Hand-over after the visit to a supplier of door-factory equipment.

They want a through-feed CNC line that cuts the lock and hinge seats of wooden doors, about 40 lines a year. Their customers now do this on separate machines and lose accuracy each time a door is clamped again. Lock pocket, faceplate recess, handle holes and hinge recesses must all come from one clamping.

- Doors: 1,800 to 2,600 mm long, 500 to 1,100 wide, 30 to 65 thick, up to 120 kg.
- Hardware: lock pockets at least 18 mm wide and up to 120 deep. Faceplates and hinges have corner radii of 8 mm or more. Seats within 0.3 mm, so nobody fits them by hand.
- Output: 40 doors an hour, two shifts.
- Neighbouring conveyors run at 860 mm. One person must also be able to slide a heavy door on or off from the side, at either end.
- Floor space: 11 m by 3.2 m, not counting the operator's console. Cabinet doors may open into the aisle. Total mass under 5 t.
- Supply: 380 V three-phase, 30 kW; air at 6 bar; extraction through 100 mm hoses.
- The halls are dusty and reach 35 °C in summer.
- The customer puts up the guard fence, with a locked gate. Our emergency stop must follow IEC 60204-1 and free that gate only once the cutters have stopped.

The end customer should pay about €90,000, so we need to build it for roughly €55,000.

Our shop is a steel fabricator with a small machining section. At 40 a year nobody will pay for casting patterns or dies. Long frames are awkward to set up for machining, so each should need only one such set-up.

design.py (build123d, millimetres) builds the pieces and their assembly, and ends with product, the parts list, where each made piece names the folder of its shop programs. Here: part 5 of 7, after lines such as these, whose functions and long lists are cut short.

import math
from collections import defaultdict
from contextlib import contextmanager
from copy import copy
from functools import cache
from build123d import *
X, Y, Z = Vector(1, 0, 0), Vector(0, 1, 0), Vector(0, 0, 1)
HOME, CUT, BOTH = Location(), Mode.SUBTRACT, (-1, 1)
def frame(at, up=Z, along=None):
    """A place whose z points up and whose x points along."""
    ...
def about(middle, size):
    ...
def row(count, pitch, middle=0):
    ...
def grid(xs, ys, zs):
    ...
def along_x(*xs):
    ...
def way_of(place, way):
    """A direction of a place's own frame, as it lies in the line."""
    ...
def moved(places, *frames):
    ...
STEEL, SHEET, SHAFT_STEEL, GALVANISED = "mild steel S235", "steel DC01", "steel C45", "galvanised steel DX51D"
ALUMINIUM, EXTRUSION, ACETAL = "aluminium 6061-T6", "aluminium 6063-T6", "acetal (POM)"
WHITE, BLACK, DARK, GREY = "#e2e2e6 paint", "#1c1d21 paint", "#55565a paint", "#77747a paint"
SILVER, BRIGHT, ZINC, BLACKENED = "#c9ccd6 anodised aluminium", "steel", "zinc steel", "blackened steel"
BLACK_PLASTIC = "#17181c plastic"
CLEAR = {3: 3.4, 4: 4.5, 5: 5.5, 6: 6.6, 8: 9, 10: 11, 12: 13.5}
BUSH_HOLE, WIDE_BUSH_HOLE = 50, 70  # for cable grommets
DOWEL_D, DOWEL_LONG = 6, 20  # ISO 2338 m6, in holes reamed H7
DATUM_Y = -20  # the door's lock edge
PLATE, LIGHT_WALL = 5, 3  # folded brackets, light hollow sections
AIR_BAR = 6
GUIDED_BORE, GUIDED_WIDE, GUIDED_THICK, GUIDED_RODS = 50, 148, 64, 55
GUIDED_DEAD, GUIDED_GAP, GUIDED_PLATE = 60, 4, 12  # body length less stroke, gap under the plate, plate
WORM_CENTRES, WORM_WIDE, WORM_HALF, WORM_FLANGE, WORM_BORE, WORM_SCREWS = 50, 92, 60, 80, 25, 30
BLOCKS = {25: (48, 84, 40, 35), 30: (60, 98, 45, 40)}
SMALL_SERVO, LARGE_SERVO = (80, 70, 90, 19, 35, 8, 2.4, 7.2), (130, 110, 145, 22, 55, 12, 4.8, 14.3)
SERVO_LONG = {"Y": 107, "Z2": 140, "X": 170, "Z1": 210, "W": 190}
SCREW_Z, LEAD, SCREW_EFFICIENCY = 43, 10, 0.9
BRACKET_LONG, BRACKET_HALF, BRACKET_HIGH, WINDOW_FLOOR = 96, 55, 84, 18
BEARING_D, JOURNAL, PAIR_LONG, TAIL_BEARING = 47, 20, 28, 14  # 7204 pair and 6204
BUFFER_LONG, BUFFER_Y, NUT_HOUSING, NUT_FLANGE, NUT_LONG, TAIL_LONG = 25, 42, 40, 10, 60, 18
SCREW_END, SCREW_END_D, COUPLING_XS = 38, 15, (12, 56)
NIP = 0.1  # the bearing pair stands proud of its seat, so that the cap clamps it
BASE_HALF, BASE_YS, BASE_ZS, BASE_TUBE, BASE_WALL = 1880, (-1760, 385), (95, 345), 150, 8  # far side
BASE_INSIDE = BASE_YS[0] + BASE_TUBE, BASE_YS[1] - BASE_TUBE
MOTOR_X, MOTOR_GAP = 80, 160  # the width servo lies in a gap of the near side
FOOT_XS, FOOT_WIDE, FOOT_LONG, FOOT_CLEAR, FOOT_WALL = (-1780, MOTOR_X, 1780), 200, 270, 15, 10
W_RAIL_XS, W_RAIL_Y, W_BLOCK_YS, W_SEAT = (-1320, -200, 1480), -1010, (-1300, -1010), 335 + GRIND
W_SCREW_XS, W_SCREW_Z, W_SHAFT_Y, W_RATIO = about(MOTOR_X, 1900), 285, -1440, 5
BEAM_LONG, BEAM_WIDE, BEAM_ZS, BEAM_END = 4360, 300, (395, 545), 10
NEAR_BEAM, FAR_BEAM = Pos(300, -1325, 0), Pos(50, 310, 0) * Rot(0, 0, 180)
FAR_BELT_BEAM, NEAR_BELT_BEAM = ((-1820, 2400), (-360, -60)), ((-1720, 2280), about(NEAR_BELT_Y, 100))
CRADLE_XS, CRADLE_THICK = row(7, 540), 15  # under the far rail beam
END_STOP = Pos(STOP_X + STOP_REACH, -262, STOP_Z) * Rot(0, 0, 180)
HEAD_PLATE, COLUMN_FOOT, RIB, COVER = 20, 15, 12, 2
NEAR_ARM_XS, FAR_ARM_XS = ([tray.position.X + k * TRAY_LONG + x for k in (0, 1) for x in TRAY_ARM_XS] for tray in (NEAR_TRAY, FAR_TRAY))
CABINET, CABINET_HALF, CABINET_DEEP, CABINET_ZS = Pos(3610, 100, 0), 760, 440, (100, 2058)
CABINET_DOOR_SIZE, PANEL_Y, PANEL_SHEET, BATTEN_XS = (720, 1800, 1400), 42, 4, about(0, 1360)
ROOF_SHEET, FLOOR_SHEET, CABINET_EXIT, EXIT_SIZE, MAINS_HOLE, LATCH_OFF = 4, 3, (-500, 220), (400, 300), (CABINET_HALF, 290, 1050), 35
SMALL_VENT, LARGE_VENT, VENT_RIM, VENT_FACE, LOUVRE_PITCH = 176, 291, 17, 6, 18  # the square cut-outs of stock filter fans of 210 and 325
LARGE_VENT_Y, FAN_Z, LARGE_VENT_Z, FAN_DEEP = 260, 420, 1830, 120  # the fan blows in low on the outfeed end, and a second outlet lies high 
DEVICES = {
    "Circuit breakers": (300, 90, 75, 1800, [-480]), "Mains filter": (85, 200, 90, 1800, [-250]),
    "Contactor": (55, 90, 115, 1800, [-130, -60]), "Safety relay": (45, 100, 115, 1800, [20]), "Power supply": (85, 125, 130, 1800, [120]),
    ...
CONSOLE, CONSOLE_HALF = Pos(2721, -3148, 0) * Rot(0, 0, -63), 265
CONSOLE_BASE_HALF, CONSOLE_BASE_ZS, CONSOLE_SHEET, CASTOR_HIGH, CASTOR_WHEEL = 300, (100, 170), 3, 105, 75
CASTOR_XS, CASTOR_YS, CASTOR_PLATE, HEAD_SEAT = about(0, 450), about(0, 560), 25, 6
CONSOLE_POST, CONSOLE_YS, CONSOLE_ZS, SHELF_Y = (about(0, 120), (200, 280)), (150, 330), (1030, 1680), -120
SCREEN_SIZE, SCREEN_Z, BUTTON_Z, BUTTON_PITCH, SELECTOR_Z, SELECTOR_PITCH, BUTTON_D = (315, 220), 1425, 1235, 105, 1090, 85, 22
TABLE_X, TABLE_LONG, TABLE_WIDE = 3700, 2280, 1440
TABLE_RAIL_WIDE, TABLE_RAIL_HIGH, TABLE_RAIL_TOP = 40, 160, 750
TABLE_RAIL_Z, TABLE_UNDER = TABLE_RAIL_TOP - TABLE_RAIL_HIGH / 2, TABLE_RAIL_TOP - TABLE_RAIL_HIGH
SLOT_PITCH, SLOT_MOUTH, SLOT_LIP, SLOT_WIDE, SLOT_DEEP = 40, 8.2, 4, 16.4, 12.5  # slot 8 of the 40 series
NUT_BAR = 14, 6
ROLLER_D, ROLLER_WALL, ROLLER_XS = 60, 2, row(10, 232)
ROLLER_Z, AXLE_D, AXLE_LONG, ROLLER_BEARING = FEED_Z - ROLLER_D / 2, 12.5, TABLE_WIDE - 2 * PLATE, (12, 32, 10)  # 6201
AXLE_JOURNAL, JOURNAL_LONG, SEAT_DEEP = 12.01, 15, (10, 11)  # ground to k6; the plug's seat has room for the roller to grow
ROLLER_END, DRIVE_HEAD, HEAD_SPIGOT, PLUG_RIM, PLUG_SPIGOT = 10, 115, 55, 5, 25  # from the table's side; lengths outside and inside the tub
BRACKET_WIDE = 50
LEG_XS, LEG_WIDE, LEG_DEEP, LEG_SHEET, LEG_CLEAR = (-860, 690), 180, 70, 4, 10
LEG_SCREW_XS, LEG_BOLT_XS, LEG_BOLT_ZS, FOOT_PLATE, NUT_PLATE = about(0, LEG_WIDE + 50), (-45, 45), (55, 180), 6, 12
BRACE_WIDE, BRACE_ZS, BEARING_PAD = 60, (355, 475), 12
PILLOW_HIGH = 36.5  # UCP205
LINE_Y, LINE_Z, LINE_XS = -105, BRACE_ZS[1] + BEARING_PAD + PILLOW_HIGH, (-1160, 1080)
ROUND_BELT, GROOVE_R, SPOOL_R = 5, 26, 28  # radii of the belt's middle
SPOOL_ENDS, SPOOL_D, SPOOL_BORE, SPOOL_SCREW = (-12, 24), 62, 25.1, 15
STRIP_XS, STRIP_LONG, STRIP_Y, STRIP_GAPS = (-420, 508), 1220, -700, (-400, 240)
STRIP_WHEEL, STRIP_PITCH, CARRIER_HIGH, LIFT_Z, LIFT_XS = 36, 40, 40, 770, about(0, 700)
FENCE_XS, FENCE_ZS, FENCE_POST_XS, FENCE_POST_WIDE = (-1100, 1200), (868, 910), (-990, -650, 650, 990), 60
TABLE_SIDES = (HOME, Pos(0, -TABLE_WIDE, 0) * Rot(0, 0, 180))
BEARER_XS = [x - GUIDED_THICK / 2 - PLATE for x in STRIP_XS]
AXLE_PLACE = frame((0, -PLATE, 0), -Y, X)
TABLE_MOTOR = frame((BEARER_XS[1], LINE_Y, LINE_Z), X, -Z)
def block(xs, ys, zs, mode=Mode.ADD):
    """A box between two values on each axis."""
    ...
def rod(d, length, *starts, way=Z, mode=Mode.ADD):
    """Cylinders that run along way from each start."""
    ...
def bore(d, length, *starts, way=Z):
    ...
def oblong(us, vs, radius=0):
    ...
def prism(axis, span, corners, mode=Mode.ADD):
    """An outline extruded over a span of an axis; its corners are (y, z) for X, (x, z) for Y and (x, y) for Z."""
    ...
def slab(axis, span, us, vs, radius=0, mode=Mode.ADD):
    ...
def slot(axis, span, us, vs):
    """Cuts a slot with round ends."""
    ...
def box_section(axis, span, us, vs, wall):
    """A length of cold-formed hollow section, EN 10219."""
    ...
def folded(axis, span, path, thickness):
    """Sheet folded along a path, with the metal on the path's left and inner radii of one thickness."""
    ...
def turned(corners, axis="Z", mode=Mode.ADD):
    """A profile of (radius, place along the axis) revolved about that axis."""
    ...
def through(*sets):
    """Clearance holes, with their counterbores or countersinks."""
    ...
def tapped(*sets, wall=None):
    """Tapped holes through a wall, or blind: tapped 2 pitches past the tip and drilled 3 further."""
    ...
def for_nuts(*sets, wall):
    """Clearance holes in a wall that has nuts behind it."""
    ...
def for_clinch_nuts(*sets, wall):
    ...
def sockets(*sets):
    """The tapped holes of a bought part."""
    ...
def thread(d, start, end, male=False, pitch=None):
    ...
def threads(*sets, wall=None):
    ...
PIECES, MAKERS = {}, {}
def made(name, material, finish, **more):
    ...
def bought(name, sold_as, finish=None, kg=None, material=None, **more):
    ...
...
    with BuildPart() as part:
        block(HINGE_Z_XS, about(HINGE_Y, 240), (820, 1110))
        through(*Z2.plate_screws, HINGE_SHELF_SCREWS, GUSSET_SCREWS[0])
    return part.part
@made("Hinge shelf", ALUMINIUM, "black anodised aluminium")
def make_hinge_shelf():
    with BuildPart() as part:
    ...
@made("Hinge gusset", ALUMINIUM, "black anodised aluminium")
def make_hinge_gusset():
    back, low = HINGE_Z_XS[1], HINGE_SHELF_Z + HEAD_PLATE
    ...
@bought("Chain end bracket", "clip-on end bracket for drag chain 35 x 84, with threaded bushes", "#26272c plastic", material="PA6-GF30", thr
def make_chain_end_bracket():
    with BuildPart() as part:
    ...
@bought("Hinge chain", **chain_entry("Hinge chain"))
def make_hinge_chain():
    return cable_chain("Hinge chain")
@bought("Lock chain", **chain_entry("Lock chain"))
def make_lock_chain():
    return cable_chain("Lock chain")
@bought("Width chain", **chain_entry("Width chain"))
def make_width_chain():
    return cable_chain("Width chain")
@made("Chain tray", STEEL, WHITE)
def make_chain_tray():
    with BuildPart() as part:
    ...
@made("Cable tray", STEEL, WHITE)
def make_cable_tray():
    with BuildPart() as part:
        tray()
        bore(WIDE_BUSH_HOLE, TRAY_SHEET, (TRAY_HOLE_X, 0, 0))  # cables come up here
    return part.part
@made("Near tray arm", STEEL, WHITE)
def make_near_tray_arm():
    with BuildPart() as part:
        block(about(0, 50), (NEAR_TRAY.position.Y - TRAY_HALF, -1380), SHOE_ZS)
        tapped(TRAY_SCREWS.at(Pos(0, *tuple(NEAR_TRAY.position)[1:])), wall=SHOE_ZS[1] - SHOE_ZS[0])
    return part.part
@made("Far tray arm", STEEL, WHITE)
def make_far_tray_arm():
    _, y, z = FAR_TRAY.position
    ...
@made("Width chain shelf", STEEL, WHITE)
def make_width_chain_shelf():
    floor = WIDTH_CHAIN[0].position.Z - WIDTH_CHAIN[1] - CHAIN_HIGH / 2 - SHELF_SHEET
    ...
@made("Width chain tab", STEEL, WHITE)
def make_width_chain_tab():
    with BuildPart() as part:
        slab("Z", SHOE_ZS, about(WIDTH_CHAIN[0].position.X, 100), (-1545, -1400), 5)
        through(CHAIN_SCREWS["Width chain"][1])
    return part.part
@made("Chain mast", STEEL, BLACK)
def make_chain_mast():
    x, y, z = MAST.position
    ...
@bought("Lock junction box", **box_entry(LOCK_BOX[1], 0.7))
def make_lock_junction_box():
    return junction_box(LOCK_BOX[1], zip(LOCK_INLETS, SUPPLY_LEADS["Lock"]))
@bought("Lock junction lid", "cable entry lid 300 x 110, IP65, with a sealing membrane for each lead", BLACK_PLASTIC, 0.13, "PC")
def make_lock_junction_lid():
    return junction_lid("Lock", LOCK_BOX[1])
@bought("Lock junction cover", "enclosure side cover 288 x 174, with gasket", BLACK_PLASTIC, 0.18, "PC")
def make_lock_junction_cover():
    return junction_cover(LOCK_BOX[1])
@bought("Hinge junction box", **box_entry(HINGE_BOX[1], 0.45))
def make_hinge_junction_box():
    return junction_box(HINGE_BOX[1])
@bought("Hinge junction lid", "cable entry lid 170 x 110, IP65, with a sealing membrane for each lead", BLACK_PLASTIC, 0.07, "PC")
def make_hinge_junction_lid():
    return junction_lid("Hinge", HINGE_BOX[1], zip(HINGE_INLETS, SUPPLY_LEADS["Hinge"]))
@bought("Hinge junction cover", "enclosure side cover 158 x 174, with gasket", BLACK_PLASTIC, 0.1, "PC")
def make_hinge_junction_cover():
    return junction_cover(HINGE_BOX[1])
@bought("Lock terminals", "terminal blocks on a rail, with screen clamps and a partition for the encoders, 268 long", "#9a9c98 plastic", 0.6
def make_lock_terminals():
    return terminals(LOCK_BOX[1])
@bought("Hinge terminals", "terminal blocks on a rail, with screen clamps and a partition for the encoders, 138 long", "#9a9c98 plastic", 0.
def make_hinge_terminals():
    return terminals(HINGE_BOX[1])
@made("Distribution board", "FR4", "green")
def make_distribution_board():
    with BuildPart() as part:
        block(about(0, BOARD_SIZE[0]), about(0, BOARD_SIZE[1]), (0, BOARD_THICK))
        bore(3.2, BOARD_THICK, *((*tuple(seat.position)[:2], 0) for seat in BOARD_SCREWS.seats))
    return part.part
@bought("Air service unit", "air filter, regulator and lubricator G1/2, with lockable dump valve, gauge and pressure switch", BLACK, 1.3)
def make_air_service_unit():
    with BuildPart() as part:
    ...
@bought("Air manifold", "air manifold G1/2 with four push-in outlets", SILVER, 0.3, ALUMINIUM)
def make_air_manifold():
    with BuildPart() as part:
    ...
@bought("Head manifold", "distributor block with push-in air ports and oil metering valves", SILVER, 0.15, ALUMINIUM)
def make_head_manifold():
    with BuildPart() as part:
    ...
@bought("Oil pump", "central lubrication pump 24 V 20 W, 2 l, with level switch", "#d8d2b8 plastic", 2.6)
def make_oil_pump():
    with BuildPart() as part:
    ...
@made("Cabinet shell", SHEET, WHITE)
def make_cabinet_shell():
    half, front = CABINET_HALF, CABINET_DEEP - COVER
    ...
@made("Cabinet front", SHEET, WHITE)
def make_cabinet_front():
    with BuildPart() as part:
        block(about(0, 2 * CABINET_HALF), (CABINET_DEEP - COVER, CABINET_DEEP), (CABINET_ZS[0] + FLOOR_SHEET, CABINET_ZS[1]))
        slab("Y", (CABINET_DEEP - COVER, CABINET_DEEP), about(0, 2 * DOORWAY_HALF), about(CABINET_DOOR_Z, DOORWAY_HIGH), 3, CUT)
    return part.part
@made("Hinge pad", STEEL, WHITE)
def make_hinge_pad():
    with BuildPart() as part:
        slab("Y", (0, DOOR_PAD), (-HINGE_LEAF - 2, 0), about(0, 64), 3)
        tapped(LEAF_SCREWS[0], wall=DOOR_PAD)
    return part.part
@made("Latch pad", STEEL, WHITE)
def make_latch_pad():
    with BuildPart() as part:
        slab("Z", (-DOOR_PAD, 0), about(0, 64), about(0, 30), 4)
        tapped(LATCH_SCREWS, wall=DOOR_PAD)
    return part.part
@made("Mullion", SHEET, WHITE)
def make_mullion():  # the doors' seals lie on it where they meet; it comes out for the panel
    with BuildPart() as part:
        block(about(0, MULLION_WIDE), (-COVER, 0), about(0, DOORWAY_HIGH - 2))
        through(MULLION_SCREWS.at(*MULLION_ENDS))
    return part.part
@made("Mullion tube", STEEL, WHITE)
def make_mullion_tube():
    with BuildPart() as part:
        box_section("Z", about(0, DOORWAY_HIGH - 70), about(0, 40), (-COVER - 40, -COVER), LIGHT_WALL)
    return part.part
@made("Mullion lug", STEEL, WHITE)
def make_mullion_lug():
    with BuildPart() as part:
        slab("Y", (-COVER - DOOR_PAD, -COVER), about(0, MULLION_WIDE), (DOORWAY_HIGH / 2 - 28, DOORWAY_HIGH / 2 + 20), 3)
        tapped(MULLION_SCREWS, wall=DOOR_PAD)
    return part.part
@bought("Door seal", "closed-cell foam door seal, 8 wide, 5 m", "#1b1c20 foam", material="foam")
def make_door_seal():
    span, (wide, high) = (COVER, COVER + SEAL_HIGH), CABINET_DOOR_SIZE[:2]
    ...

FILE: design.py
@made("Cabinet roof", STEEL, WHITE)
def make_cabinet_roof():
    with BuildPart() as part:
        slab("Z", (CABINET_ZS[1], CABINET_ZS[1] + ROOF_SHEET), about(0, 2 * CABINET_HALF), (0, CABINET_DEEP), 2 * COVER)
        bore(CLEAR[12], ROOF_SHEET, *(eye.position for eye in EYES), way=-Z)
    return part.part


@made("Cabinet floor", STEEL, WHITE)
def make_cabinet_floor():
    with BuildPart() as part:
        slab("Z", (CABINET_ZS[0], ENTRY.position.Z), about(0, 2 * CABINET_HALF), (0, CABINET_DEEP), 2 * COVER)
        slab("Z", (CABINET_ZS[0], ENTRY.position.Z), *map(about, CABINET_EXIT, EXIT_SIZE), 20, CUT)  # cables leave here
        for_clinch_nuts(ENTRY_SCREWS.at(ENTRY), wall=FLOOR_SHEET)
    return part.part


@bought("Cable entry", "split cable entry frame 400 x 300 with clamping rubber inserts", BLACK_PLASTIC, 0.6, "PA6")
def make_cable_entry():  # drawn without the inserts that grip and seal each cable
    with BuildPart() as part:
        slab("Z", (0, 5), *(about(0, size + 36) for size in EXIT_SIZE), 8)
        slab("Z", (0, 25), *(about(0, size + 4) for size in EXIT_SIZE), 8)
        slab("Z", (0, 25), *(about(0, size - 12) for size in EXIT_SIZE), 14, CUT)
        through(ENTRY_SCREWS)
    return part.part


@made("Skid lug", STEEL, WHITE)
def make_skid_lug():  # widens the stance, and takes a floor anchor
    with BuildPart() as part:
        prism("Z", (0, 12), [(-40, 0), (40, 0), (40, 80, 10), (-40, 80, 10)])
        bore(CLEAR[12], 12, (0, 50, 0))
    return part.part


@made("Cabinet skid", STEEL, WHITE)
def make_cabinet_skid():
    with BuildPart() as part:
        box_section("X", about(0, 2 * CABINET_HALF), about(0, 50), (0, CABINET_ZS[0]), LIGHT_WALL)
    return part.part


@made("Panel batten", STEEL, WHITE)
def make_panel_batten():
    with BuildPart() as part:
        block(about(BATTEN_XS[0], 15), (COVER, PANEL_Y), (350, 1970))
        tapped(PANEL_SCREWS)
    return part.part


@made("Mounting panel", GALVANISED, ZINC)
def make_mounting_panel():
    with BuildPart() as part:
        slab("Y", (PANEL_Y, PANEL_Y + PANEL_SHEET), about(0, 1400), (360, 1960), 5)
        through(PANEL_SCREWS)
        tapped(*(device_screws(name).at(*spots) for name, spots in DEVICE_PLACES.items()), wall=PANEL_SHEET)
    return part.part


@made("Cabinet door", SHEET, WHITE)
def make_cabinet_door():
    return door(CABINET_DOOR_SIZE)


@made("Door stiffener", STEEL, WHITE)
def make_door_stiffener():
    with BuildPart() as part:
        box_section("Z", about(0, CABINET_DOOR_SIZE[1] - 100), about(0, 30), (COVER, COVER + 30), COVER)
    return part.part


TURN_LATCH = "surface turn latch with key lock, quarter turn"


@bought("Latch base", TURN_LATCH, BLACK_PLASTIC, 0.06, "zinc")
def make_latch_base():
    with BuildPart() as part:
        slab("Z", (0, 3), about(0, 64), about(0, 30), 4)
        slab("Z", (0, 10), about(0, 32), about(0, 30), 2)
        block((-12, -8), (-14, -10), (10, 14))  # stops
        block((10, 14), (8, 12), (10, 14))
        turned([(0, 2), (6.05, 2), (6.05, 6), (4.05, 6), (4.05, 10), (0, 10)], mode=CUT)
        through(LATCH_SCREWS)
    return part.part


@bought("Latch tongue", TURN_LATCH, ZINC, 0.05, "zinc")
def make_latch_tongue():
    with BuildPart() as part:
        turned([(0, 2.05), (6, 2.05), (6, 5.95), (4, 5.95), (4, 10.1), (8, 10.1), (8, 20), (0, 20)])
        block(about(0, 16), (-40, 0), (10.1, 14))
        prism("Y", (-60, -38), [(-10, 0.3), (10, 0.3), (24, 4), (24, 14), (-24, 14), (-24, 4)])  # its ramps draw the doors onto their seals
        block(about(0, 2), about(0, 9), (14, 20), CUT)  # keyway
    return part.part


@bought("Eye bolt", "lifting eye bolt DIN 580 M12", "#d8d8da paint", 0.18, STEEL, threads=[thread(12, (0, 0, 0), (0, 0, -20), True)])
def make_eye_bolt():
    with BuildPart() as part:
        turned([(0, -20), (6, -20), (6, 0), (15, 0), (15, 6), (9, 12), (0, 12)])
        with Locations((0, 0, 28)):
            Torus(21, 6, rotation=(90, 0, 0))
    return part.part


def louvre(hole, deep):
    wide, clear = hole + 2 * VENT_RIM, hole - 16
    with BuildPart() as part:
        slab("Z", (0, VENT_FACE), about(0, wide), about(0, wide), 6)
        block(about(0, hole - 2), about(0, hole - 2), (-deep, 0))
        with Locations(*grid([0], row(round(clear / LOUVRE_PITCH), LOUVRE_PITCH), [VENT_FACE])):
            Box(clear, LOUVRE_PITCH / 2, 8, mode=CUT)
        through(VENT_SCREWS[hole])
    return part.part


@bought("Outlet filter", "louvred outlet filter 210 x 210", "#cfcfcc plastic", 0.3, "ABS")
def make_outlet_filter():
    return louvre(SMALL_VENT, 20)


@bought("Large outlet filter", "louvred outlet filter 325 x 325", "#cfcfcc plastic", 0.8, "ABS")
def make_large_outlet_filter():
    return louvre(LARGE_VENT, 25)


@bought("Filter fan", "filter fan 24 V 55 W, 500 m3/h free blowing, 325 x 325", "#cfcfcc plastic", 3.2, "ABS")
def make_filter_fan():  # keeps the cabinet above the shop's pressure, so that dust stays out
    return louvre(LARGE_VENT, FAN_DEEP)


def device(name, ribs=0):
    """A unit on the panel, with its mounting ears, cooling ribs and a row of terminals below."""
    wide, high, deep = DEVICES[name][:3]
    with BuildPart() as part:
        slab("Y", (0, deep), about(0, wide), about(0, high), 3)
        slab("Y", (0, 5), about(0, wide), about(0, high + 40), 3)
        block(about(0, wide - 12), (deep - 10, deep), (-high / 2, 16 - high / 2), CUT)
        for x in row(ribs, wide / (ribs + 1)):
            block(about(x, 5), (8, min(45, deep - 4)), about(0, high), CUT)
        through(device_screws(name))
    return part.part


@bought("Isolator", "enclosed main isolator 3 x 400 V 80 A, lockable handle, two cable glands", "#d6d6d2 plastic", 2.2)
def make_isolator():  # on the outfeed end, so that it is worked with the doors shut
    with BuildPart() as part:
        slab("Z", (0, 5), about(0, 200), about(0, 340), 6)
        slab("Z", (0, 120), about(0, 200), about(0, 300), 10)
        rod(64, 10, (0, 0, 120))
        slab("Z", (130, 150), about(0, 16), about(0, 70), 6)  # handle
        rod(40, 25, *grid((-40, 30), [-150], [70]), way=-Y)
        through(ISOLATOR_SCREWS)
    return part.part


@bought("Circuit breakers", "bank of circuit breakers 3 x 400 V: main 63 A, one for each drive, motor and supply", "#e4e4e0 plastic", 1.5)
def make_circuit_breakers():
    return device("Circuit breakers")


@bought("Mains filter", "mains filter 3 x 400 V 80 A", ZINC, 2.4)
def make_mains_filter():
    return device("Mains filter")


@bought("Contactor", "contactor 3 x 400 V 65 A, coil 24 V", "#54575c plastic", 0.9)
def make_contactor():
    return device("Contactor")


@bought("Safety relay", "two-channel safety relay 24 V, with instant and timed contacts and a guard lock output", "#e8c21c plastic", 0.3)
def make_safety_relay():
    return device("Safety relay")


@bought("Power supply", "power supply 400 V to 24 V 20 A", SILVER, 1.5)
def make_power_supply():
    return device("Power supply", 4)


@bought("Motion controller", "EtherCAT motion controller 24 V with 64 inputs and 48 outputs", "#3a3d44 plastic", 1.8)
def make_motion_controller():
    return device("Motion controller")


@bought("Large servo drive", "servo amplifier 400 V 1.5 kW 5.4 A, 14 A peak, dynamic brake, safe torque off", "#2c2e33 plastic", 1.9)
def make_large_servo_drive():
    return device("Large servo drive", 5)


@bought("Small servo drive", "servo amplifier 400 V 750 W 2.8 A, 8.5 A peak, dynamic brake, safe torque off", "#2c2e33 plastic", 1.3)
def make_small_servo_drive():
    return device("Small servo drive", 3)


@bought("Conveyor inverter", "frequency inverter 400 V 1.5 kW 3.8 A", "#44484f plastic", 1.2)
def make_conveyor_inverter():
    return device("Conveyor inverter", 4)


@bought("Braking resistor", "braking resistor 400 W in aluminium", SILVER, 0.8)
def make_braking_resistor():
    return device("Braking resistor")


@bought("Spindle inverter", "frequency inverter 400 V 7.5 kW 17 A, 300 Hz, with brake chopper, heat sink and fan", "#44484f plastic", 3.3)
def make_spindle_inverter():
    return device("Spindle inverter", 7)


@bought("Standstill monitor", "two-channel standstill monitor 24 V 3 W for a motor on an inverter, senses the voltage of a coasting motor", "#e8c21c plastic", 0.3)
def make_standstill_monitor():
    return device("Standstill monitor")

@bought("Terminal strip", "terminal blocks on a rail, with earth bar", "#9a9c98 plastic", 2.5)
def make_terminal_strip():
    return device("Terminal strip")


# ---------------------------------------------------------------- Console

CONSOLE_HOLE = (0, sum(CONSOLE_POST[1]) / 2)  # the cable's way up the post


@made("Console base", STEEL, WHITE)
def make_console_base():
    half, (low, top) = CONSOLE_BASE_HALF, CONSOLE_BASE_ZS
    with BuildPart() as part:
        folded("X", about(0, 2 * (CONSOLE_HALF - CONSOLE_SHEET)), [(half, low), (half, top), (-half, top), (-half, low)], CONSOLE_SHEET)
        slab("Z", (top - CONSOLE_SHEET, top), *((near - 0.5, far + 0.5) for near, far in CONSOLE_POST), 2 * LIGHT_WALL, CUT)
    return part.part


@made("Console skirt", STEEL, WHITE)
def make_console_skirt():
    half, (low, top) = CONSOLE_BASE_HALF, CONSOLE_BASE_ZS
    with BuildPart() as part:
        prism("X", about(0, CONSOLE_SHEET), [(-half, low), (half, low), (half, top, 2 * CONSOLE_SHEET), (-half, top, 2 * CONSOLE_SHEET)])
    return part.part


@made("Castor plate", STEEL, WHITE)
def make_castor_plate():  # carries the post, and keeps the console upright
    with BuildPart() as part:
        slab("Z", (CASTOR_HIGH, CASTOR_HIGH + CASTOR_PLATE), about(0, 500), about(0, 2 * (CONSOLE_BASE_HALF - CONSOLE_SHEET)), 5)
        bore(12, CASTOR_PLATE, *grid(CASTOR_XS, CASTOR_YS, [CASTOR_HIGH]))
        bore(BUSH_HOLE, CASTOR_PLATE, (*CONSOLE_HOLE, CASTOR_HIGH))
    return part.part


@bought("Conduit bush", "snap-in conduit grommet for a hole of 50 in plate of 25", BLACK_PLASTIC, material="PA6")
def make_conduit_bush():
    return grommet(BUSH_HOLE, CASTOR_PLATE)


CASTOR = "swivel castor 75 with brake and M12 stem"


@bought("Castor fork", CASTOR, ZINC, 0.25, STEEL, threads=[thread(12, (0, 0, CASTOR_HIGH), (0, 0, CASTOR_HIGH + 20), True)])
def make_castor_fork():
    axle = CASTOR_WHEEL / 2
    with BuildPart() as part:
        prism("X", about(0, 40), [(-24, 88), (-40, axle - 12, 8), (-10, axle - 12, 8), (24, 88)])
        block(about(0, 34), (-70, 40), (0, 84), CUT)
        rod(8, 40, (-20, -24, axle), way=X)
        turned([(0, 86), (26, 86), (26, 97), (12, 99), (12, CASTOR_HIGH), (6, CASTOR_HIGH), (6, CASTOR_HIGH + 20), (0, CASTOR_HIGH + 20)])
    return part.part


@bought("Castor wheel", CASTOR, "#7c8494 rubber", 0.15, "PA6")
def make_castor_wheel():
    with BuildPart() as part:
        turned([(4.05, -16), (CASTOR_WHEEL / 2, -16, 6), (CASTOR_WHEEL / 2, 16, 6), (4.05, 16)], "X")
    return part.part


@made("Console post", STEEL, WHITE)
def make_console_post():
    with BuildPart() as part:
        box_section("Z", (CASTOR_HIGH + CASTOR_PLATE, CONSOLE_ZS[0] - HEAD_SEAT), *CONSOLE_POST, LIGHT_WALL)
    return part.part


SHELF_BACK = CONSOLE_POST[1][0] - 20


@made("Console seat", STEEL, WHITE)
def make_console_seat():
    with BuildPart() as part:
        slab("Z", (CONSOLE_ZS[0] - HEAD_SEAT, CONSOLE_ZS[0]), about(0, 500), (SHELF_BACK, CONSOLE_YS[1] - 5), 5)
        bore(BUSH_HOLE + 10, HEAD_SEAT, (*CONSOLE_HOLE, CONSOLE_ZS[0]), way=-Z)
    return part.part


@made("Console shell", SHEET, WHITE)
def make_console_shell():
    (front, back), (low, top) = CONSOLE_YS, CONSOLE_ZS
    with BuildPart() as part:
        folded("X", about(0, 2 * (CONSOLE_HALF - COVER)), [(front, low + 30), (front, low), (back, low), (back, top), (front, top), (front, top - 30)], COVER)
        bore(BUSH_HOLE, COVER, (*CONSOLE_HOLE, low))
        for_clinch_nuts(CONSOLE_SCREWS, wall=COVER)
    return part.part


@made("Console side", SHEET, WHITE)
def make_console_side():
    with BuildPart() as part:
        slab("X", about(0, COVER), CONSOLE_YS, CONSOLE_ZS, 2 * COVER)
    return part.part


@made("Console shelf", STEEL, "#dcd8d6 paint")
def make_console_shelf():
    under = CONSOLE_ZS[0] - CONSOLE_SHEET
    with BuildPart() as part:
        folded("X", about(0, 2 * CONSOLE_HALF), [(SHELF_Y, under + 20), (SHELF_Y, under), (SHELF_BACK, under)], CONSOLE_SHEET)
    return part.part


@made("Console panel", SHEET, WHITE)
def make_console_panel():
    with BuildPart() as part:
        slab("Y", (CONSOLE_FACE, CONSOLE_YS[0]), about(0, 2 * CONSOLE_HALF), (CONSOLE_ZS[0] + 4, CONSOLE_ZS[1] - 2), 4)
        slab("Y", (CONSOLE_FACE, CONSOLE_YS[0]), about(0, SCREEN_SIZE[0] - 30), about(SCREEN_Z, SCREEN_SIZE[1] - 24), 2, CUT)
        bore(BUTTON_D + 0.5, COVER, *(spot.position for spot in BUTTONS + SELECTORS), way=Y)
        through(CONSOLE_SCREWS, SCREEN_SCREWS.at(SCREEN))
    return part.part


TOUCH_PANEL, SCREEN_GLASS = "touch panel 12 inch, 24 V 12 W", (256, 146)


@bought("Touch panel", TOUCH_PANEL, "#8d8c9a plastic", 1.5, threads=threads(SCREEN_SCREWS))
def make_touch_panel():
    with BuildPart() as part:
        slab("Y", (-10, 0), about(0, SCREEN_SIZE[0]), about(0, SCREEN_SIZE[1]), 6)
        block(about(0, SCREEN_SIZE[0] - 32), (0, 45), about(0, SCREEN_SIZE[1] - 26))
        block(about(0, SCREEN_GLASS[0]), (-10, -6), about(0, SCREEN_GLASS[1]), CUT)
        sockets(SCREEN_SCREWS)
    return part.part


@bought("Touch screen", TOUCH_PANEL, "#15191b plastic", 0.2)
def make_touch_screen():
    with BuildPart() as part:
        block(about(0, SCREEN_GLASS[0]), (-8, -6), about(0, SCREEN_GLASS[1]))
    return part.part


BUTTON_THREAD = [thread(BUTTON_D, (0, 0, 0), (0, 0, -18), True, 1)]


def button_body(*head):
    turned([(0, -50), (9, -50), (9, -18), (BUTTON_D / 2, -18), (BUTTON_D / 2, 0), (15, 0), (15, 6), *head])


def push_button():
    with BuildPart() as part:
        button_body((12, 6), (12, 11, 2), (0, 11))
    return part.part


@bought("Reset button", "push button 22, 24 V, white", "#dcdcd8 plastic", 0.04, threads=BUTTON_THREAD)
def make_reset_button():
    return push_button()


@bought("Start button", "push button 22, 24 V, green", "#2fb58a plastic", 0.04, threads=BUTTON_THREAD)
def make_start_button():
    return push_button()


@bought("Emergency stop button", "emergency stop button 22, mushroom 40, two channels, 24 V", "#d2452a plastic", 0.07, threads=BUTTON_THREAD)
def make_emergency_stop_button():
    with BuildPart() as part:
        button_body((10, 6), (10, 18), (20, 18), (20, 30, 6), (0, 30))
    return part.part


@bought("Selector switch", "selector switch 22, 24 V", BLACK_PLASTIC, 0.05, threads=BUTTON_THREAD)
def make_selector_switch():
    with BuildPart() as part:
        button_body((0, 6))
        slab("Z", (6, 22), about(0, 8), about(0, 28), 3)
    return part.part


@bought("Button nut", "ring nut M22 x 1", BLACK_PLASTIC, material="PA6", threads=[thread(BUTTON_D, (0, 0, 0), (0, 0, 7), pitch=1)])
def make_button_nut():
    return ring(30, BUTTON_D, 7)


# ---------------------------------------------------------------- Roller tables

def rail_section():
    """The 40 x 160 profile: four slots in each side, one in each edge, four screw ports and three voids."""
    half, high = TABLE_RAIL_WIDE / 2, TABLE_RAIL_HIGH / 2
    tee = [(0, -SLOT_MOUTH / 2), (SLOT_LIP, -SLOT_MOUTH / 2), (SLOT_LIP, -SLOT_WIDE / 2), (9, -SLOT_WIDE / 2), (SLOT_DEEP, -4.7)]
    tee += [(depth, -across) for depth, across in reversed(tee)]
    side = [(half - depth, z + across) for z in row(4, SLOT_PITCH) for depth, across in tee]
    edge = [(half, high), *((-across, high - depth) for depth, across in tee), (-half, high)]
    rim = side + edge
    voids = [oblong((-16, 16), about(z, 16)) for z in row(3, SLOT_PITCH)]
    return rim + [(-y, -z) for y, z in rim], [[corner[:2] for corner in void] for void in voids]


@made("Table rail", EXTRUSION, SILVER)
def make_table_rail():
    rim, voids = rail_section()
    with BuildPart() as part:
        prism("X", about(0, TABLE_LONG), rim)
        for void in voids:
            prism("X", about(0, TABLE_LONG), void, CUT)
        bore(6.8, TABLE_LONG, *grid([-TABLE_LONG / 2], [0], row(4, SLOT_PITCH)), way=X)
    return part.part


@bought("Rail cap", "push-in end cap for profile 40 x 160", BLACK_PLASTIC, material="PA6")
def make_rail_cap():
    with BuildPart() as part:
        slab("X", (-4, 0), about(0, TABLE_RAIL_WIDE), about(0, TABLE_RAIL_HIGH), 2)
        ports = grid([0], [0], row(4, SLOT_PITCH))
        rod(6.88, 12, ports[1], way=X)  # grips
        rod(5, 12, ports[3], way=X)  # keeps it from turning
    return part.part


@bought("Slot nut", "slot nut M8 for slot 8", ZINC, material=STEEL, threads=[thread(8, (0, 0, 0), (0, 0, -7))])
def make_slot_nut():
    with BuildPart() as part:
        prism("X", (-10, 10), [(-8, 0), (-8, -4.5), (-5.5, -7), (5.5, -7), (8, -4.5), (8, 0)])
        bore(8, 7, way=-Z)
    return part.part


def nut_bar(xs):
    """Bright flat that slides in slot 8, tapped M8 at these places."""
    wide, thick = NUT_BAR
    with BuildPart() as part:
        block((xs[0] - wide, xs[-1] + wide), about(0, wide), (-thick, 0))
        bore(8, thick, *grid(xs, [0], [0]), way=-Z)
    return part.part


@made("Roller nut bar", STEEL, BRIGHT)
def make_roller_nut_bar():  # it sets the rollers' pitch, and so holds them parallel
    return nut_bar(ROLLER_XS)


@made("Cross nut bar", STEEL, BRIGHT)
def make_cross_nut_bar():  # it places the end plates and the bearers
    return nut_bar([CROSS_SCREW_X - TABLE_LONG / 2, *(x + CROSS_SCREW_X for x in BEARER_XS), TABLE_LONG / 2 - CROSS_SCREW_X])


@made("Post nut bar", STEEL, BRIGHT)
def make_post_nut_bar():
    return nut_bar(FENCE_POST_XS)


@made("Leg nut bar", STEEL, BRIGHT)
def make_leg_nut_bar():
    return nut_bar(LEG_SCREW_XS)


def cross_plate():
    folded("Z", about(0, TABLE_RAIL_HIGH), [(50, CROSS_HALF), (0, CROSS_HALF), (0, -CROSS_HALF), (50, -CROSS_HALF)], PLATE)
    through(*CROSS_SCREWS)


@made("Table end plate", STEEL, "#d4d4d8 paint")
def make_table_end_plate():
    with BuildPart() as part:
        cross_plate()
    return part.part


@made("Lift bearer", STEEL, GREY)
def make_lift_bearer():
    with BuildPart() as part:
        cross_plate()
        through(LIFT_CYLINDER_SCREWS.at(*moved(along_x(*LIFT_XS), LIFT_PLACE)))
        for_nuts(MOTOR_PLATE_SCREWS.at(Pos(-BEARER_XS[1], TABLE_WIDE / 2, -TABLE_RAIL_Z)), wall=PLATE)
    return part.part


@made("Table leg", STEEL, WHITE)
def make_table_leg():
    half = LEG_WIDE / 2
    with BuildPart() as part:
        folded("Z", (LEG_CLEAR, TABLE_UNDER - PLATE), [(half, -LEG_DEEP), (half, 0), (-half, 0), (-half, -LEG_DEEP)], LEG_SHEET)
        through(LEG_BOLTS)
    return part.part


@made("Leg cap", STEEL, WHITE)
def make_leg_cap():
    with BuildPart() as part:
        slab("Z", (TABLE_UNDER - PLATE, TABLE_UNDER), about(0, LEG_WIDE + 80), (-TABLE_RAIL_WIDE, 0), 4)
        through(LEG_SCREWS)
    return part.part


@made("Leg foot", STEEL, WHITE)
def make_leg_foot():
    with BuildPart() as part:
        folded("X", about(0, LEG_WIDE - 30), [(-LEG_DEEP, 0), (-LEG_SHEET, 0), (-LEG_SHEET, 225)], FOOT_PLATE)
        for x, _, z in grid(LEG_BOLT_XS, [0], LEG_BOLT_ZS):
            slot("Y", (-20, 0), about(x, CLEAR[12]), about(z, 40))  # sets the height
        bore(CLEAR[12], FOOT_PLATE, (0, -48, 0))  # for a floor anchor
    return part.part


@made("Foot nut plate", STEEL, ZINC)
def make_foot_nut_plate():  # the height is set with one key, from outside
    span, (left, right), (low, high) = (-LEG_BOLTS.grip - NUT_PLATE, -LEG_BOLTS.grip), LEG_BOLT_XS, LEG_BOLT_ZS
    with BuildPart() as part:
        slab("Y", span, (left - 16, right + 16), (low - 16, high + 16), 8)
        slab("Y", span, (left + 16, right - 16), (low + 16, high - 16), 8, CUT)
        tapped(LEG_BOLTS, wall=NUT_PLATE)
    return part.part


@made("Leg brace", STEEL, WHITE)
def make_leg_brace():
    with BuildPart() as part:
        box_section("Y", (LEG_SHEET - TABLE_WIDE, -LEG_SHEET), about(0, BRACE_WIDE), BRACE_ZS, LIGHT_WALL)
    return part.part


@made("Bearing pad", STEEL, WHITE)
def make_bearing_pad():
    with BuildPart() as part:
        slab("Z", (-PILLOW_HIGH - BEARING_PAD, -PILLOW_HIGH), about(0, 44), about(0, 160), 6)
        tapped(PILLOW_SCREWS, wall=BEARING_PAD)
    return part.part


@bought("Pillow block", "pillow block bearing UCP205", "#2f5a4a paint", 0.6, "cast iron")
def make_pillow_block():
    with BuildPart() as part:
        slab("Z", (-PILLOW_HIGH, 15 - PILLOW_HIGH), about(0, 38), about(0, 140), 8)
        rod(70, 26, (-13, 0, 0), way=X)
        turned([(0, -19), (17, -19), (17, -7.5), (22, -7.5), (22, 7.5), (17, 7.5), (17, 19), (0, 19)], "X", CUT)
        through(PILLOW_SCREWS)
    return part.part


@bought("Pillow block inner ring", "pillow block bearing UCP205", BRIGHT, 0.15, threads=[thread(6, (23, 0, 17), (23, 0, 12.5))])
def make_pillow_block_inner_ring():
    with BuildPart() as part:
        turned([(12.5, -14), (16.95, -14), (16.95, -7.45), (21.95, -7.45), (21.95, 7.45), (16.95, 7.45), (16.95, 28), (12.5, 28)], "X")
        bore(6, 20, (23, 0, 0))
    return part.part


def set_screw(length):
    with BuildPart() as part:
        turned([(0, -length), (2, -length), (3, 1 - length), (3, 0), (0, 0)])
        key_socket(3, 0, 2.5)
    return part.part


@bought("Set screw M6x6", "ISO4026 M6x6")
def make_short_set_screw():
    return set_screw(6)


@bought("Set screw M6x12", "ISO4026 M6x12")
def make_long_set_screw():
    return set_screw(12)


@made("Line shaft", SHAFT_STEEL, BRIGHT)
def make_line_shaft():
    with BuildPart() as part:
        rod(WORM_BORE, LINE_XS[1] - LINE_XS[0], (LINE_XS[0], 0, 0), way=X)
    return part.part


def belt_groove(radius, at):
    """A round-bottomed groove whose floor carries a round belt of that middle radius, about z."""
    floor, half = radius - ROUND_BELT / 2, ROUND_BELT / 2 + 2
    turned([(floor, at - half, half), (floor + 3 * half, at - half), (floor + 3 * half, at + half), (floor, at + half, half)], mode=CUT)


@made("Belt spool", ACETAL, "#d9b36a plastic")
def make_belt_spool():
    inside, (start, end) = SPOOL_BORE / 2, SPOOL_ENDS
    with BuildPart() as part:
        turned([(inside, start), (SPOOL_D / 2, start), (SPOOL_D / 2, end), (inside + 0.8, end), (inside, end - 0.8)])
        belt_groove(SPOOL_R, 0)
        bore(6, SPOOL_D / 2, (0, 0, SPOOL_SCREW), way=X)
    return part.part


@bought("Round belt", "polyurethane round belt 5 x 735, fitted at 7 % stretch", "#11784f plastic", material="TPU")
def make_round_belt():
    """Over the roller, whose middle is the origin, and a quarter turn down to the spool."""
    drop = ROLLER_Z - LINE_Z
    tops, feet = [Vector(s * GROOVE_R, 0, 0) for s in BOTH], [Vector(0, s * SPOOL_R, -drop) for s in BOTH]
    with BuildSketch() as cord:
        Circle(ROUND_BELT / 2)
    with BuildPart() as part:
        revolve(Pos(tops[1]) * cord.sketch, Axis((0, 0, 0), -Y), 180)
        revolve(Pos(feet[1]) * cord.sketch, Axis((0, 0, -drop), -X), 180)
        for top, foot in zip(tops, feet):
            extrude(Pos(top) * cord.sketch, amount=(foot - top).length, dir=foot - top)
    return part.part


TUBE_LONG = TABLE_WIDE - 2 * ROLLER_END - DRIVE_HEAD - PLUG_RIM


@made("Roller tube", STEEL, GREY)
def make_roller_tube():
    with BuildPart() as part:
        rod(ROLLER_D, TUBE_LONG)
        bore(ROLLER_D - 2 * ROLLER_WALL, TUBE_LONG)
    return part.part


PLUG_D, PLUG_SEAT, PLUG_BORE = ROLLER_D - 2 * ROLLER_WALL + 0.08, 31.94, 22
HEAD_D, HEAD_BEARING_SEAT = ROLLER_D - 2 * ROLLER_WALL + 0.05, 31.98  # N7


def roller_plug(rim, long, d, seat_d, deep):
    """Its outer face lies on z = 0, with the seat of a 6201 bearing. The spigot is knurled, to take up the tube's tolerance."""
    spigot, seat, end = d / 2, seat_d / 2, rim + long
    turned([(seat + 0.5, 0), (ROLLER_D / 2, 0), (ROLLER_D / 2, rim), (spigot, rim), (spigot, end - 1), (spigot - 1, end), (PLUG_BORE / 2, end), (PLUG_BORE / 2, deep), (seat, deep), (seat, 0.5)])


@made("Roller drive head", ALUMINIUM, SILVER)
def make_roller_drive_head():
    with BuildPart() as part:
        roller_plug(DRIVE_HEAD, HEAD_SPIGOT, HEAD_D, HEAD_BEARING_SEAT, SEAT_DEEP[0])
        belt_groove(GROOVE_R, -LINE_Y - ROLLER_END)
    return part.part


@made("Roller plug", ACETAL, "#b9bcc2 plastic")
def make_roller_plug():
    with BuildPart() as part:
        roller_plug(PLUG_RIM, PLUG_SPIGOT, PLUG_D, PLUG_SEAT, SEAT_DEEP[1])
    return part.part


@bought("Roller bearing inner ring", "BEARING 6201")
def make_roller_bearing_inner_ring():
    return race(*ROLLER_BEARING, True)


@bought("Roller bearing outer ring", "BEARING 6201")
def make_roller_bearing_outer_ring():
    return race(*ROLLER_BEARING, False)


AXLE_END = [(AXLE_JOURNAL / 2 - 0.2, 0), (AXLE_JOURNAL / 2, 0.8), (AXLE_JOURNAL / 2, JOURNAL_LONG)]


@made("Roller axle", SHAFT_STEEL, BRIGHT)
def make_roller_axle():
    """Along z from one end."""
    end = [(0, 0), *AXLE_END, (AXLE_D / 2, JOURNAL_LONG)]
    with BuildPart() as part:
        turned(end + [(r, AXLE_LONG - z) for r, z in reversed(end)])
        tapped(AXLE_SCREW.at(*(AXLE_PLACE.inverse() * side * Pos(0, 0, TABLE_RAIL_TOP - ROLLER_Z) for side in TABLE_SIDES)))
    return part.part


@made("Roller bracket", STEEL, BLACK)
def make_roller_bracket():
    half, top = BRACKET_WIDE / 2, ROLLER_Z - TABLE_RAIL_TOP + BRACKET_WIDE / 2
    with BuildPart() as part:
        folded("X", (-half, half), [(2 - TABLE_RAIL_WIDE, 0), (0, 0), (0, top)], PLATE)
        prism("Y", (-TABLE_RAIL_WIDE, 0), [(-half, 0), (half, 0), (half, top, half), (-half, top, half)], Mode.INTERSECT)
        through(BRACKET_SCREW, AXLE_SCREW)
    return part.part


@made("Strip carrier", ALUMINIUM, "black anodised aluminium")
def make_strip_carrier():
    with BuildPart() as part:
        block(about(0, STRIP_LONG), about(0, 30), (0, CARRIER_HIGH))
        through(CARRIER_SCREWS.at(*along_x(*LIFT_XS)))
        tapped(STRIP_SCREWS)
    return part.part


STRIP_WHEEL_XS = [x for x in row(29, STRIP_PITCH) if x not in STRIP_GAPS]
STRIP_AXLE_Z = CARRIER_HIGH + 26


@bought("Wheel strip", "flow rail 1220 with wheels of 36", BLACK, 1.2, STEEL)
def make_wheel_strip():
    with BuildPart() as part:
        block(about(0, STRIP_LONG), about(0, 30), (CARRIER_HIGH, STRIP_AXLE_Z + 4))
        block(about(0, STRIP_LONG), about(0, 26), (CARRIER_HIGH + 2, STRIP_AXLE_Z + 4), CUT)
        through(STRIP_SCREWS)
    return part.part


@bought("Strip wheels", "flow rail 1220 with wheels of 36", "#f0b428 plastic", 0.5, "PA6")
def make_strip_wheels():  # the row as one
    with BuildPart() as part:
        rod(STRIP_WHEEL, 24, *grid(STRIP_WHEEL_XS, [-12], [STRIP_AXLE_Z]), way=Y)
        block((STRIP_WHEEL_XS[0], STRIP_WHEEL_XS[-1]), (10, 13), about(STRIP_AXLE_Z, 4))
    return part.part


@made("Fence", EXTRUSION, SILVER)
def make_fence():
    with BuildPart() as part:
        block(FENCE_XS, (DATUM_Y, 0), FENCE_ZS)
        tapped(FENCE_SCREW.at(*(Pos(x, 0, 0) for x in FENCE_POST_XS)), wall=-DATUM_Y)
        tapped(*(screws.at(cell) for screws, cell in zip(FENCE_CELL_SCREWS, FENCE_CELLS)))
    return part.part


@bought("Fence photocell", "diffuse photoelectric sensor 24 V PNP, side lens", "#2a9fd0 plastic", 0.04)
def make_fence_photocell():
    with BuildPart() as part:
        slab("X", about(0, 18), (-7, 27), about(0, 42), 3)
        bore(12, 1, (0, -7, 0), way=Y)  # lens
        through(FENCE_CELL_SCREWS[0])
    return part.part


@made("Fence post", STEEL, DARK)
def make_fence_post():
    with BuildPart() as part:
        slab("Y", (0, PLATE), about(0, FENCE_POST_WIDE), (TABLE_RAIL_Z, FENCE_ZS[1] - 2), 4)
        through(POST_SCREWS, FENCE_SCREW)
    return part.part


@bought("Stop station", "emergency stop button 24 V, two channels, in its box", "#e8c21c plastic", 0.25, "PC")
def make_stop_station():  # on the far rail
    with BuildPart() as part:
        slab("Y", (0, PLATE), about(0, 120), about(0, 70), 4)
        slab("Y", (0, 55), about(0, 70), about(0, 70), 6)
        rod(20, 18, (0, 55, 0), way=Y)
        rod(40, 12, (0, 73, 0), way=Y)
        through(STATION_SCREWS)
    return part.part


@made("Table motor plate", STEEL, GREY)
def make_table_motor_plate():
    face = BEARER_XS[1]
    with BuildPart() as part:
        slab("X", (face - PLATE, face), (LINE_Y - 70, LINE_Y + 50), (LINE_Z - 50, 720), 8)
        bore(44, PLATE, (face, LINE_Y, LINE_Z), way=-X)
        through(MOTOR_PLATE_SCREWS, TABLE_WORM_SCREWS.at(TABLE_MOTOR))
    return part.part


TABLE_MOTOR_NAME = "geared motor 380 V 0.37 kW, worm size 50, 187 rpm, hollow shaft with clamp hub"


@bought("Table gearmotor", TABLE_MOTOR_NAME, "#8fa0ad paint", 9.0, threads=threads(TABLE_WORM_SCREWS))
def make_table_gearmotor():
    return worm_case(TABLE_WORM_SCREWS)


@bought("Table gearmotor output", TABLE_MOTOR_NAME, BRIGHT, 1.1)
def make_table_gearmotor_output():
    with BuildPart() as part:
        worm_wheel(-26)
        block((0, 20), about(0, 1.5), (-26, -8), CUT)  # the hub's slit
    return part.part


# ---------------------------------------------------------------- Assembly

PLACES, BODIES = defaultdict(list), defaultdict(list, frame=[])
JOINS, JOINTS, STOPS, COUPLES, DRIVES, SLINGS, CABLES, TOOL_POINTS = ([] for _ in range(8))
ORDER, PORTS = [[]], {}  # PORTS: where a lead or tube is plugged in, with z pointing out


def numbers(vector):
    return [round(v, 4) + 0 for v in vector]


def place(name, body, *places):
    """Enters copies of a piece, and gives their names."""
    names = [f"{name}-{len(PLACES[name]) + k + 1}" for k in range(len(places))]
    PLACES[name].extend(places)
    BODIES[body].extend(names)
    return names


def step(names, way=Z, travel=400, **more):
    """The next step of the order. way: where the copies come from, or a list of moves from their place outward."""
    how = {"path": [numbers(move) for move in way]} if isinstance(way, list) else {"from": numbers(way), "travel": travel}
    ORDER[-1].append({"put": list(names), **({} if "in_place" in more else how), **more})
    return names


def fit(name, body, *places, way=Z, travel=400, **more):
    return step(place(name, body, *places), way, travel, **more)

def screw_in(body, *sets, travel=0, **more):
    for screws in sets:
        name = f"{screws.kind} screw M{screws.d}x{screws.length}"
        standard = {"Cap": "ISO4762", "Button": "ISO7380", "Countersunk": "ISO10642"}[screws.kind]
        PIECES[name] = {"bought": f"{standard} M{screws.d}x{screws.length}", "finish": BLACKENED if screws.kind == "Cap" else ZINC}
        by_way = defaultdict(list)
        for seat in screws.seats:
            by_way[tuple(numbers(way_of(seat, Z)))].append(seat)
        for way, seats in by_way.items():
            fit(name, body, *seats, way=Vector(way), travel=travel or screws.length + screws.sunk + 2, **more)


def join(kind, firsts, seconds):
    """Joins copies in pairs, or one copy to several."""
    count = max(len(firsts), len(seconds))
    JOINS.extend([firsts[k % len(firsts)], seconds[k % len(seconds)], kind] for k in range(count))


def weld(names, *others):
    """Welds each of these copies to each of the others."""
    JOINS.extend([name, other, "weld"] for name in names for group in others for other in group)
    return names


def nuts_behind(name, body, screws, wall, out=None):
    """A nut for each screw, on the far side of a wall. out: their way on, where that side is shut in."""
    by_way, names = defaultdict(list), []
    for seat in screws.seats:
        by_way[tuple(numbers(way_of(seat, -Z)))].append(seat * Pos(0, 0, -screws.grip - wall) * Rot(180, 0, 0))
    for way, spots in by_way.items():
        names += fit(name, body, *spots, way=[Vector(way) * 6, out] if out else Vector(way), travel=20)
    return names


def clinch(body, sheet, screws, wall, out=None):
    join("press", nuts_behind(f"Clinch nut M{screws.d}", body, screws, wall, out), sheet)


def dowel(body, plate, places):
    join("press", fit("Dowel", body, *moved([Pos(0, 0, -DOWEL_LONG / 2)], *places), way=way_of(places[0], Z), travel=15), plate)


def bush(body, sheet, *places, kind="Grommet", way=None):
    join("snap", fit(kind, body, *places, way=way or way_of(places[0], Z), travel=12), sheet)


def earth(name, body, host, at):
    weld(fit("Earth stud", body, at, way=way_of(at, Z), travel=30), host)
    PORTS[f"{name} earth"] = at * Pos(0, 0, 16)


@contextmanager
def aside(name, way=Z, travel=400):
    """What is fitted inside this block is built on the bench, and then goes in as one."""
    ORDER.append([])
    yield
    steps = ORDER.pop()
    ORDER[0].append({"group": name, "steps": steps})
    step(["@" + name], way, travel)


def hinge(name, on, at, axis, **more):
    JOINTS.append({"name": name, "type": "hinge", "on": on, "moves": name, "at": numbers(at), "axis": numbers(axis), **more})


def slide(name, on, at, axis, limits, low_stop, high_stop):
    JOINTS.append({"name": name, "type": "slide", "on": on, "moves": name, "at": numbers(at), "axis": numbers(axis), "range": list(limits)})
    STOPS.extend({"joint": name, "at": end, "between": pair} for end, pair in zip(limits, (low_stop, high_stop)))


def couple(follows, drive, between, **how):
    COUPLES.append({"follows": follows, "drive": drive, "between": between, **how})


def drive(joint, by, rated, peak, speed, **more):
    DRIVES.append({"joint": joint, "by": by, "rated": round(rated, 1), "peak": round(peak, 1), "speed": round(speed), **more})


def copies(name, part):
    return [Compound(part.wrapped.Moved(spot.wrapped)) for spot in PLACES[name]]


def guided_cylinders(name, kind, body, stroke, screws, *places):
    """Screws guided cylinders on, and makes their plates one joint."""
    units = []
    for at in places:
        units += step(place(f"{kind} cylinder", body, at) + place(f"{kind} piston", name, at), Z, 300)
        screw_in(body, screws.at(at))
    slide(name, body, at.position, way_of(at, Z), (0, stroke), units[:2], units[:2])
    PORTS[name] = [at * frame((GUIDED_WIDE / 2, 0, -GUIDED_DEAD), X) for at in places]
    force = len(places) * AIR_BAR / 10 * math.pi * (GUIDED_BORE ** 2 - 20 ** 2) / 4
    drive(name, units[:2], force, force, 200)


def guide(rail, size, fixed, moving, at, blocks, screws):
    """A rail with its blocks, which are pushed along it for the screws that they cover."""
    spots = [at * Pos(x, 0, 0) for x in blocks]
    names = place(f"Guide block {size}", moving, *spots)
    step(place(rail, fixed, at) + names, way_of(at, Z), 60)
    way, long = -math.copysign(1, sum(blocks)), BLOCKS[size][1]
    under = defaultdict(list)
    for seat in screws.seats:
        under[next((x for x in blocks if abs(seat.position.X - x) < long / 2 + 8), None)].append(seat)
    for covered, seats in under.items():
        some = copy(screws)
        some.seats = seats
        pushed = {name: numbers(way_of(at, X) * way * (long + 18)) for name, x in zip(names, blocks) if covered is not None and way * (x - covered) >= 0}
        screw_in(fixed, some.at(at), **({"aside": pushed} if pushed else {}))


def bearing(kind, inner_body, outer_body, at, way, travel=40):
    inner, outer = place(f"{kind} inner ring", inner_body, at), place(f"{kind} outer ring", outer_body, at)
    step(inner + outer, way, travel)
    return inner, outer


def servo(kind, fixed, turning, at, screws, travel=70):
    unit = step(place(f"{kind} servo", fixed, at) + place(f"{kind} servo rotor", turning, at), way_of(at, -Z), travel)
    screw_in(fixed, screws.at(at), travel=SERVO_LONG[kind])
    for lead, plug in zip(("power", "encoder"), servo_plugs(SMALL_SERVO if screws.d == 6 else LARGE_SERVO, SERVO_LONG[kind])):
        PORTS[f"{turning.split()[0]} {lead}"] = at * frame(plug, X)
    return unit


def screw_drive(name, kind, fixed, moving, at, limits, axis, coupled="Coupling 19 to 15", way=None, lead=LEAD):
    """Builds a ball screw with its housings on the bench and screws it down. Gives the stops, low end first, and the coupling."""
    ahead, wide = way_of(at, X), kind == "W"
    nipped, nut_kind = at * Pos(NIP, 0, 0), "Left-hand ball nut" if lead < 0 else "Ball nut"
    on_axis = lambda x, up=X: nipped * frame((x, 0, SCREW_Z), up)
    nut_at, tail = nut_place(at, limits, axis), at * Pos(tail_face(limits), 0, 0)
    with aside(f"{name} drive", way or way_of(at, Z), 250):
        screw, ball_nut = place(f"{kind} {'left-hand ' * (lead < 0)}ball screw", name, nipped * Pos(0, 0, SCREW_Z)), place(f"{nut_kind} {32 if wide else 25}", moving, nut_at)
        step(screw + ball_nut)
        housing = fit("Width nut housing" if wide else "Nut housing", moving, nut_at, way=-ahead, travel=450)
        screw_in(moving, (WIDTH_NUT_SCREWS if wide else NUT_SCREWS).at(nut_at))
        with aside(f"{name} bracket", -ahead, 80):
            fit("Screw bracket", fixed, at)
            inner, outer = bearing("Fixed bearing", name, fixed, on_axis(BRACKET_LONG - PAIR_LONG), ahead)
            fit("Bearing cap", fixed, nipped, way=ahead, travel=20)
            screw_in(fixed, BEARING_CAP_SCREWS.at(nipped))
            buffers = fit("Buffer", fixed, at * BRACKET_BUFFER, way=ahead, travel=15)
        fit("Locknut", name, on_axis(BRACKET_LONG - PAIR_LONG, -X), way=-ahead, travel=80)
        hub = fit(coupled, name, on_axis(COUPLING_XS[0]), way=-ahead, travel=70)
        floating, _ = bearing("Bearing 6204", name, fixed, on_axis(tail_face(limits) + (TAIL_LONG - TAIL_BEARING) / 2), ahead)
        with aside(f"{name} tail", ahead, 50):
            fit("Tail housing", fixed, tail)
            buffers += fit("Buffer", fixed, tail * TAIL_BUFFER, way=-ahead, travel=15)
    screw_in(fixed, BRACKET_SCREWS.at(at), TAIL_SCREWS.at(tail))
    join("press", inner + floating, screw)
    join("clamp", hub, screw)
    hinge(name, fixed, on_axis(0).position, ahead)
    couple(name, moving, screw + ball_nut, ratio=-360 / lead * round(ahead.dot(axis)), unit=True)
    stops = [[buffer, *housing] for buffer in buffers]
    return (stops if ahead.dot(axis) > 0 else stops[::-1]), hub


def screw_force(torque):
    return torque * 2000 * math.pi / LEAD * SCREW_EFFICIENCY


def dress_rail_beam(tubes, body, carriage):
    """Welds the strips, stops and end plates to a rail beam; the first of its tubes lies toward the door."""
    at = carriage.beam
    outer, inner = fit("X rail strip", body, *carriage.rails)
    weld([outer], tubes)
    weld([inner, *fit("X stop", body, *carriage.stops)], tubes[:1])
    weld(fit("Rack strip", body, carriage.rack), tubes[-1:])
    for turn in (0, 180):
        end = at * Rot(0, 0, turn) * Pos(BEAM_LONG / 2, 0, 0)
        weld(fit("Beam end plate", body, end, way=way_of(end, X), travel=30), tubes)


def dress_belt_beam(beam, body, side, xs):
    for x, way in zip(xs, BOTH):
        weld(fit(f"{side.title()} belt beam cap", body, Pos(x + 2 * way, 0, 0), way=X * way, travel=30), beam)


def base():
    """The base and the fixed beams are one weldment."""
    far = fit("Base far side", "frame", HOME)
    ends = weld(fit("Base end", "frame", *along_x(*about(0, 2 * BASE_HALF - BASE_TUBE)), way=-Y, travel=50), far)
    rail_bearers = weld(fit("Rail bearer", "frame", *along_x(*W_RAIL_XS), way=-Y, travel=50), far)
    screw_bearers = weld(fit("Screw bearer", "frame", *along_x(*W_SCREW_XS), way=-Y, travel=50), far)
    middle = weld(fit("Gearbox bearer", "frame", Pos(MOTOR_X, 0, 0), way=-Y, travel=50), far)
    bridge = weld(fit("Motor bridge", "frame", HOME, way=-Y, travel=50), middle)
    caps = weld(fit("Base cap", "frame", *(Pos(x, BASE_YS[0], 0) for x in BASE_CAP_XS[1:3]), way=-Y, travel=200), bridge)
    left = weld(fit("Base infeed side", "frame", HOME, way=-Y, travel=200), ends[:1], rail_bearers[:2], screw_bearers[:1], caps[:1])
    right = weld(fit("Base outfeed side", "frame", HOME, way=-Y, travel=200), ends[1:], rail_bearers[2:], screw_bearers[1:], caps[1:])
    for x, way, near in zip(BASE_CAP_XS[::3], (-X, X), (left, right)):
        join("weld", fit("Base cap", "frame", Pos(x, BASE_YS[0], 0), Pos(x, BASE_INSIDE[1], 0), way=way, travel=30), near + far)
    join("weld", fit("Base foot", "frame", *BASE_FEET, way=-Z, travel=30), left + bridge + right + 3 * far)
    for rail, bearer in zip(W_RAILS, rail_bearers):
        weld(fit("Width rail strip", "frame", rail), [bearer])
    cradles = weld(fit("Beam cradle", "frame", *(Pos(x, FAR_BEAM.position.Y, 0) for x in CRADLE_XS)), far)
    rail_beam = weld(fit("Far rail beam", "frame", FAR_BEAM), cradles)
    rack_beam = weld(fit("Far rack beam", "frame", FAR_BEAM), cradles, rail_beam)
    dress_rail_beam(rail_beam + rack_beam, "frame", LOCK_CARRIAGE)
    weld(fit("Far tray arm", "frame", *along_x(*FAR_ARM_XS), way=Y, travel=30), rack_beam)
    belt_beam = weld(fit("Far belt beam", "frame", HOME), ends)
    dress_belt_beam(belt_beam, "frame", "far", FAR_BELT_BEAM[0])
    weld(fit("End stop post", "frame", END_STOP), belt_beam)
    weld(fit("Base deck", "frame", HOME), ends[:1])
    weld(fit("Width chain shelf", "frame", HOME, way=X, travel=30), ends[1:])
    earth("base", "frame", far, frame((1000, BASE_YS[1], 200), Y))
    studs = moved([Pos(0, 50, 0)], *BASE_FEET)
    fit("Levelling foot", "frame", *studs, way=-Z, travel=60)
    for stud in studs:
        fit("Nut M20", "frame", stud * Pos(0, 0, FOOT_CLEAR + FOOT_WALL), way=[Z * 34, way_of(stud, -Y) * 90])
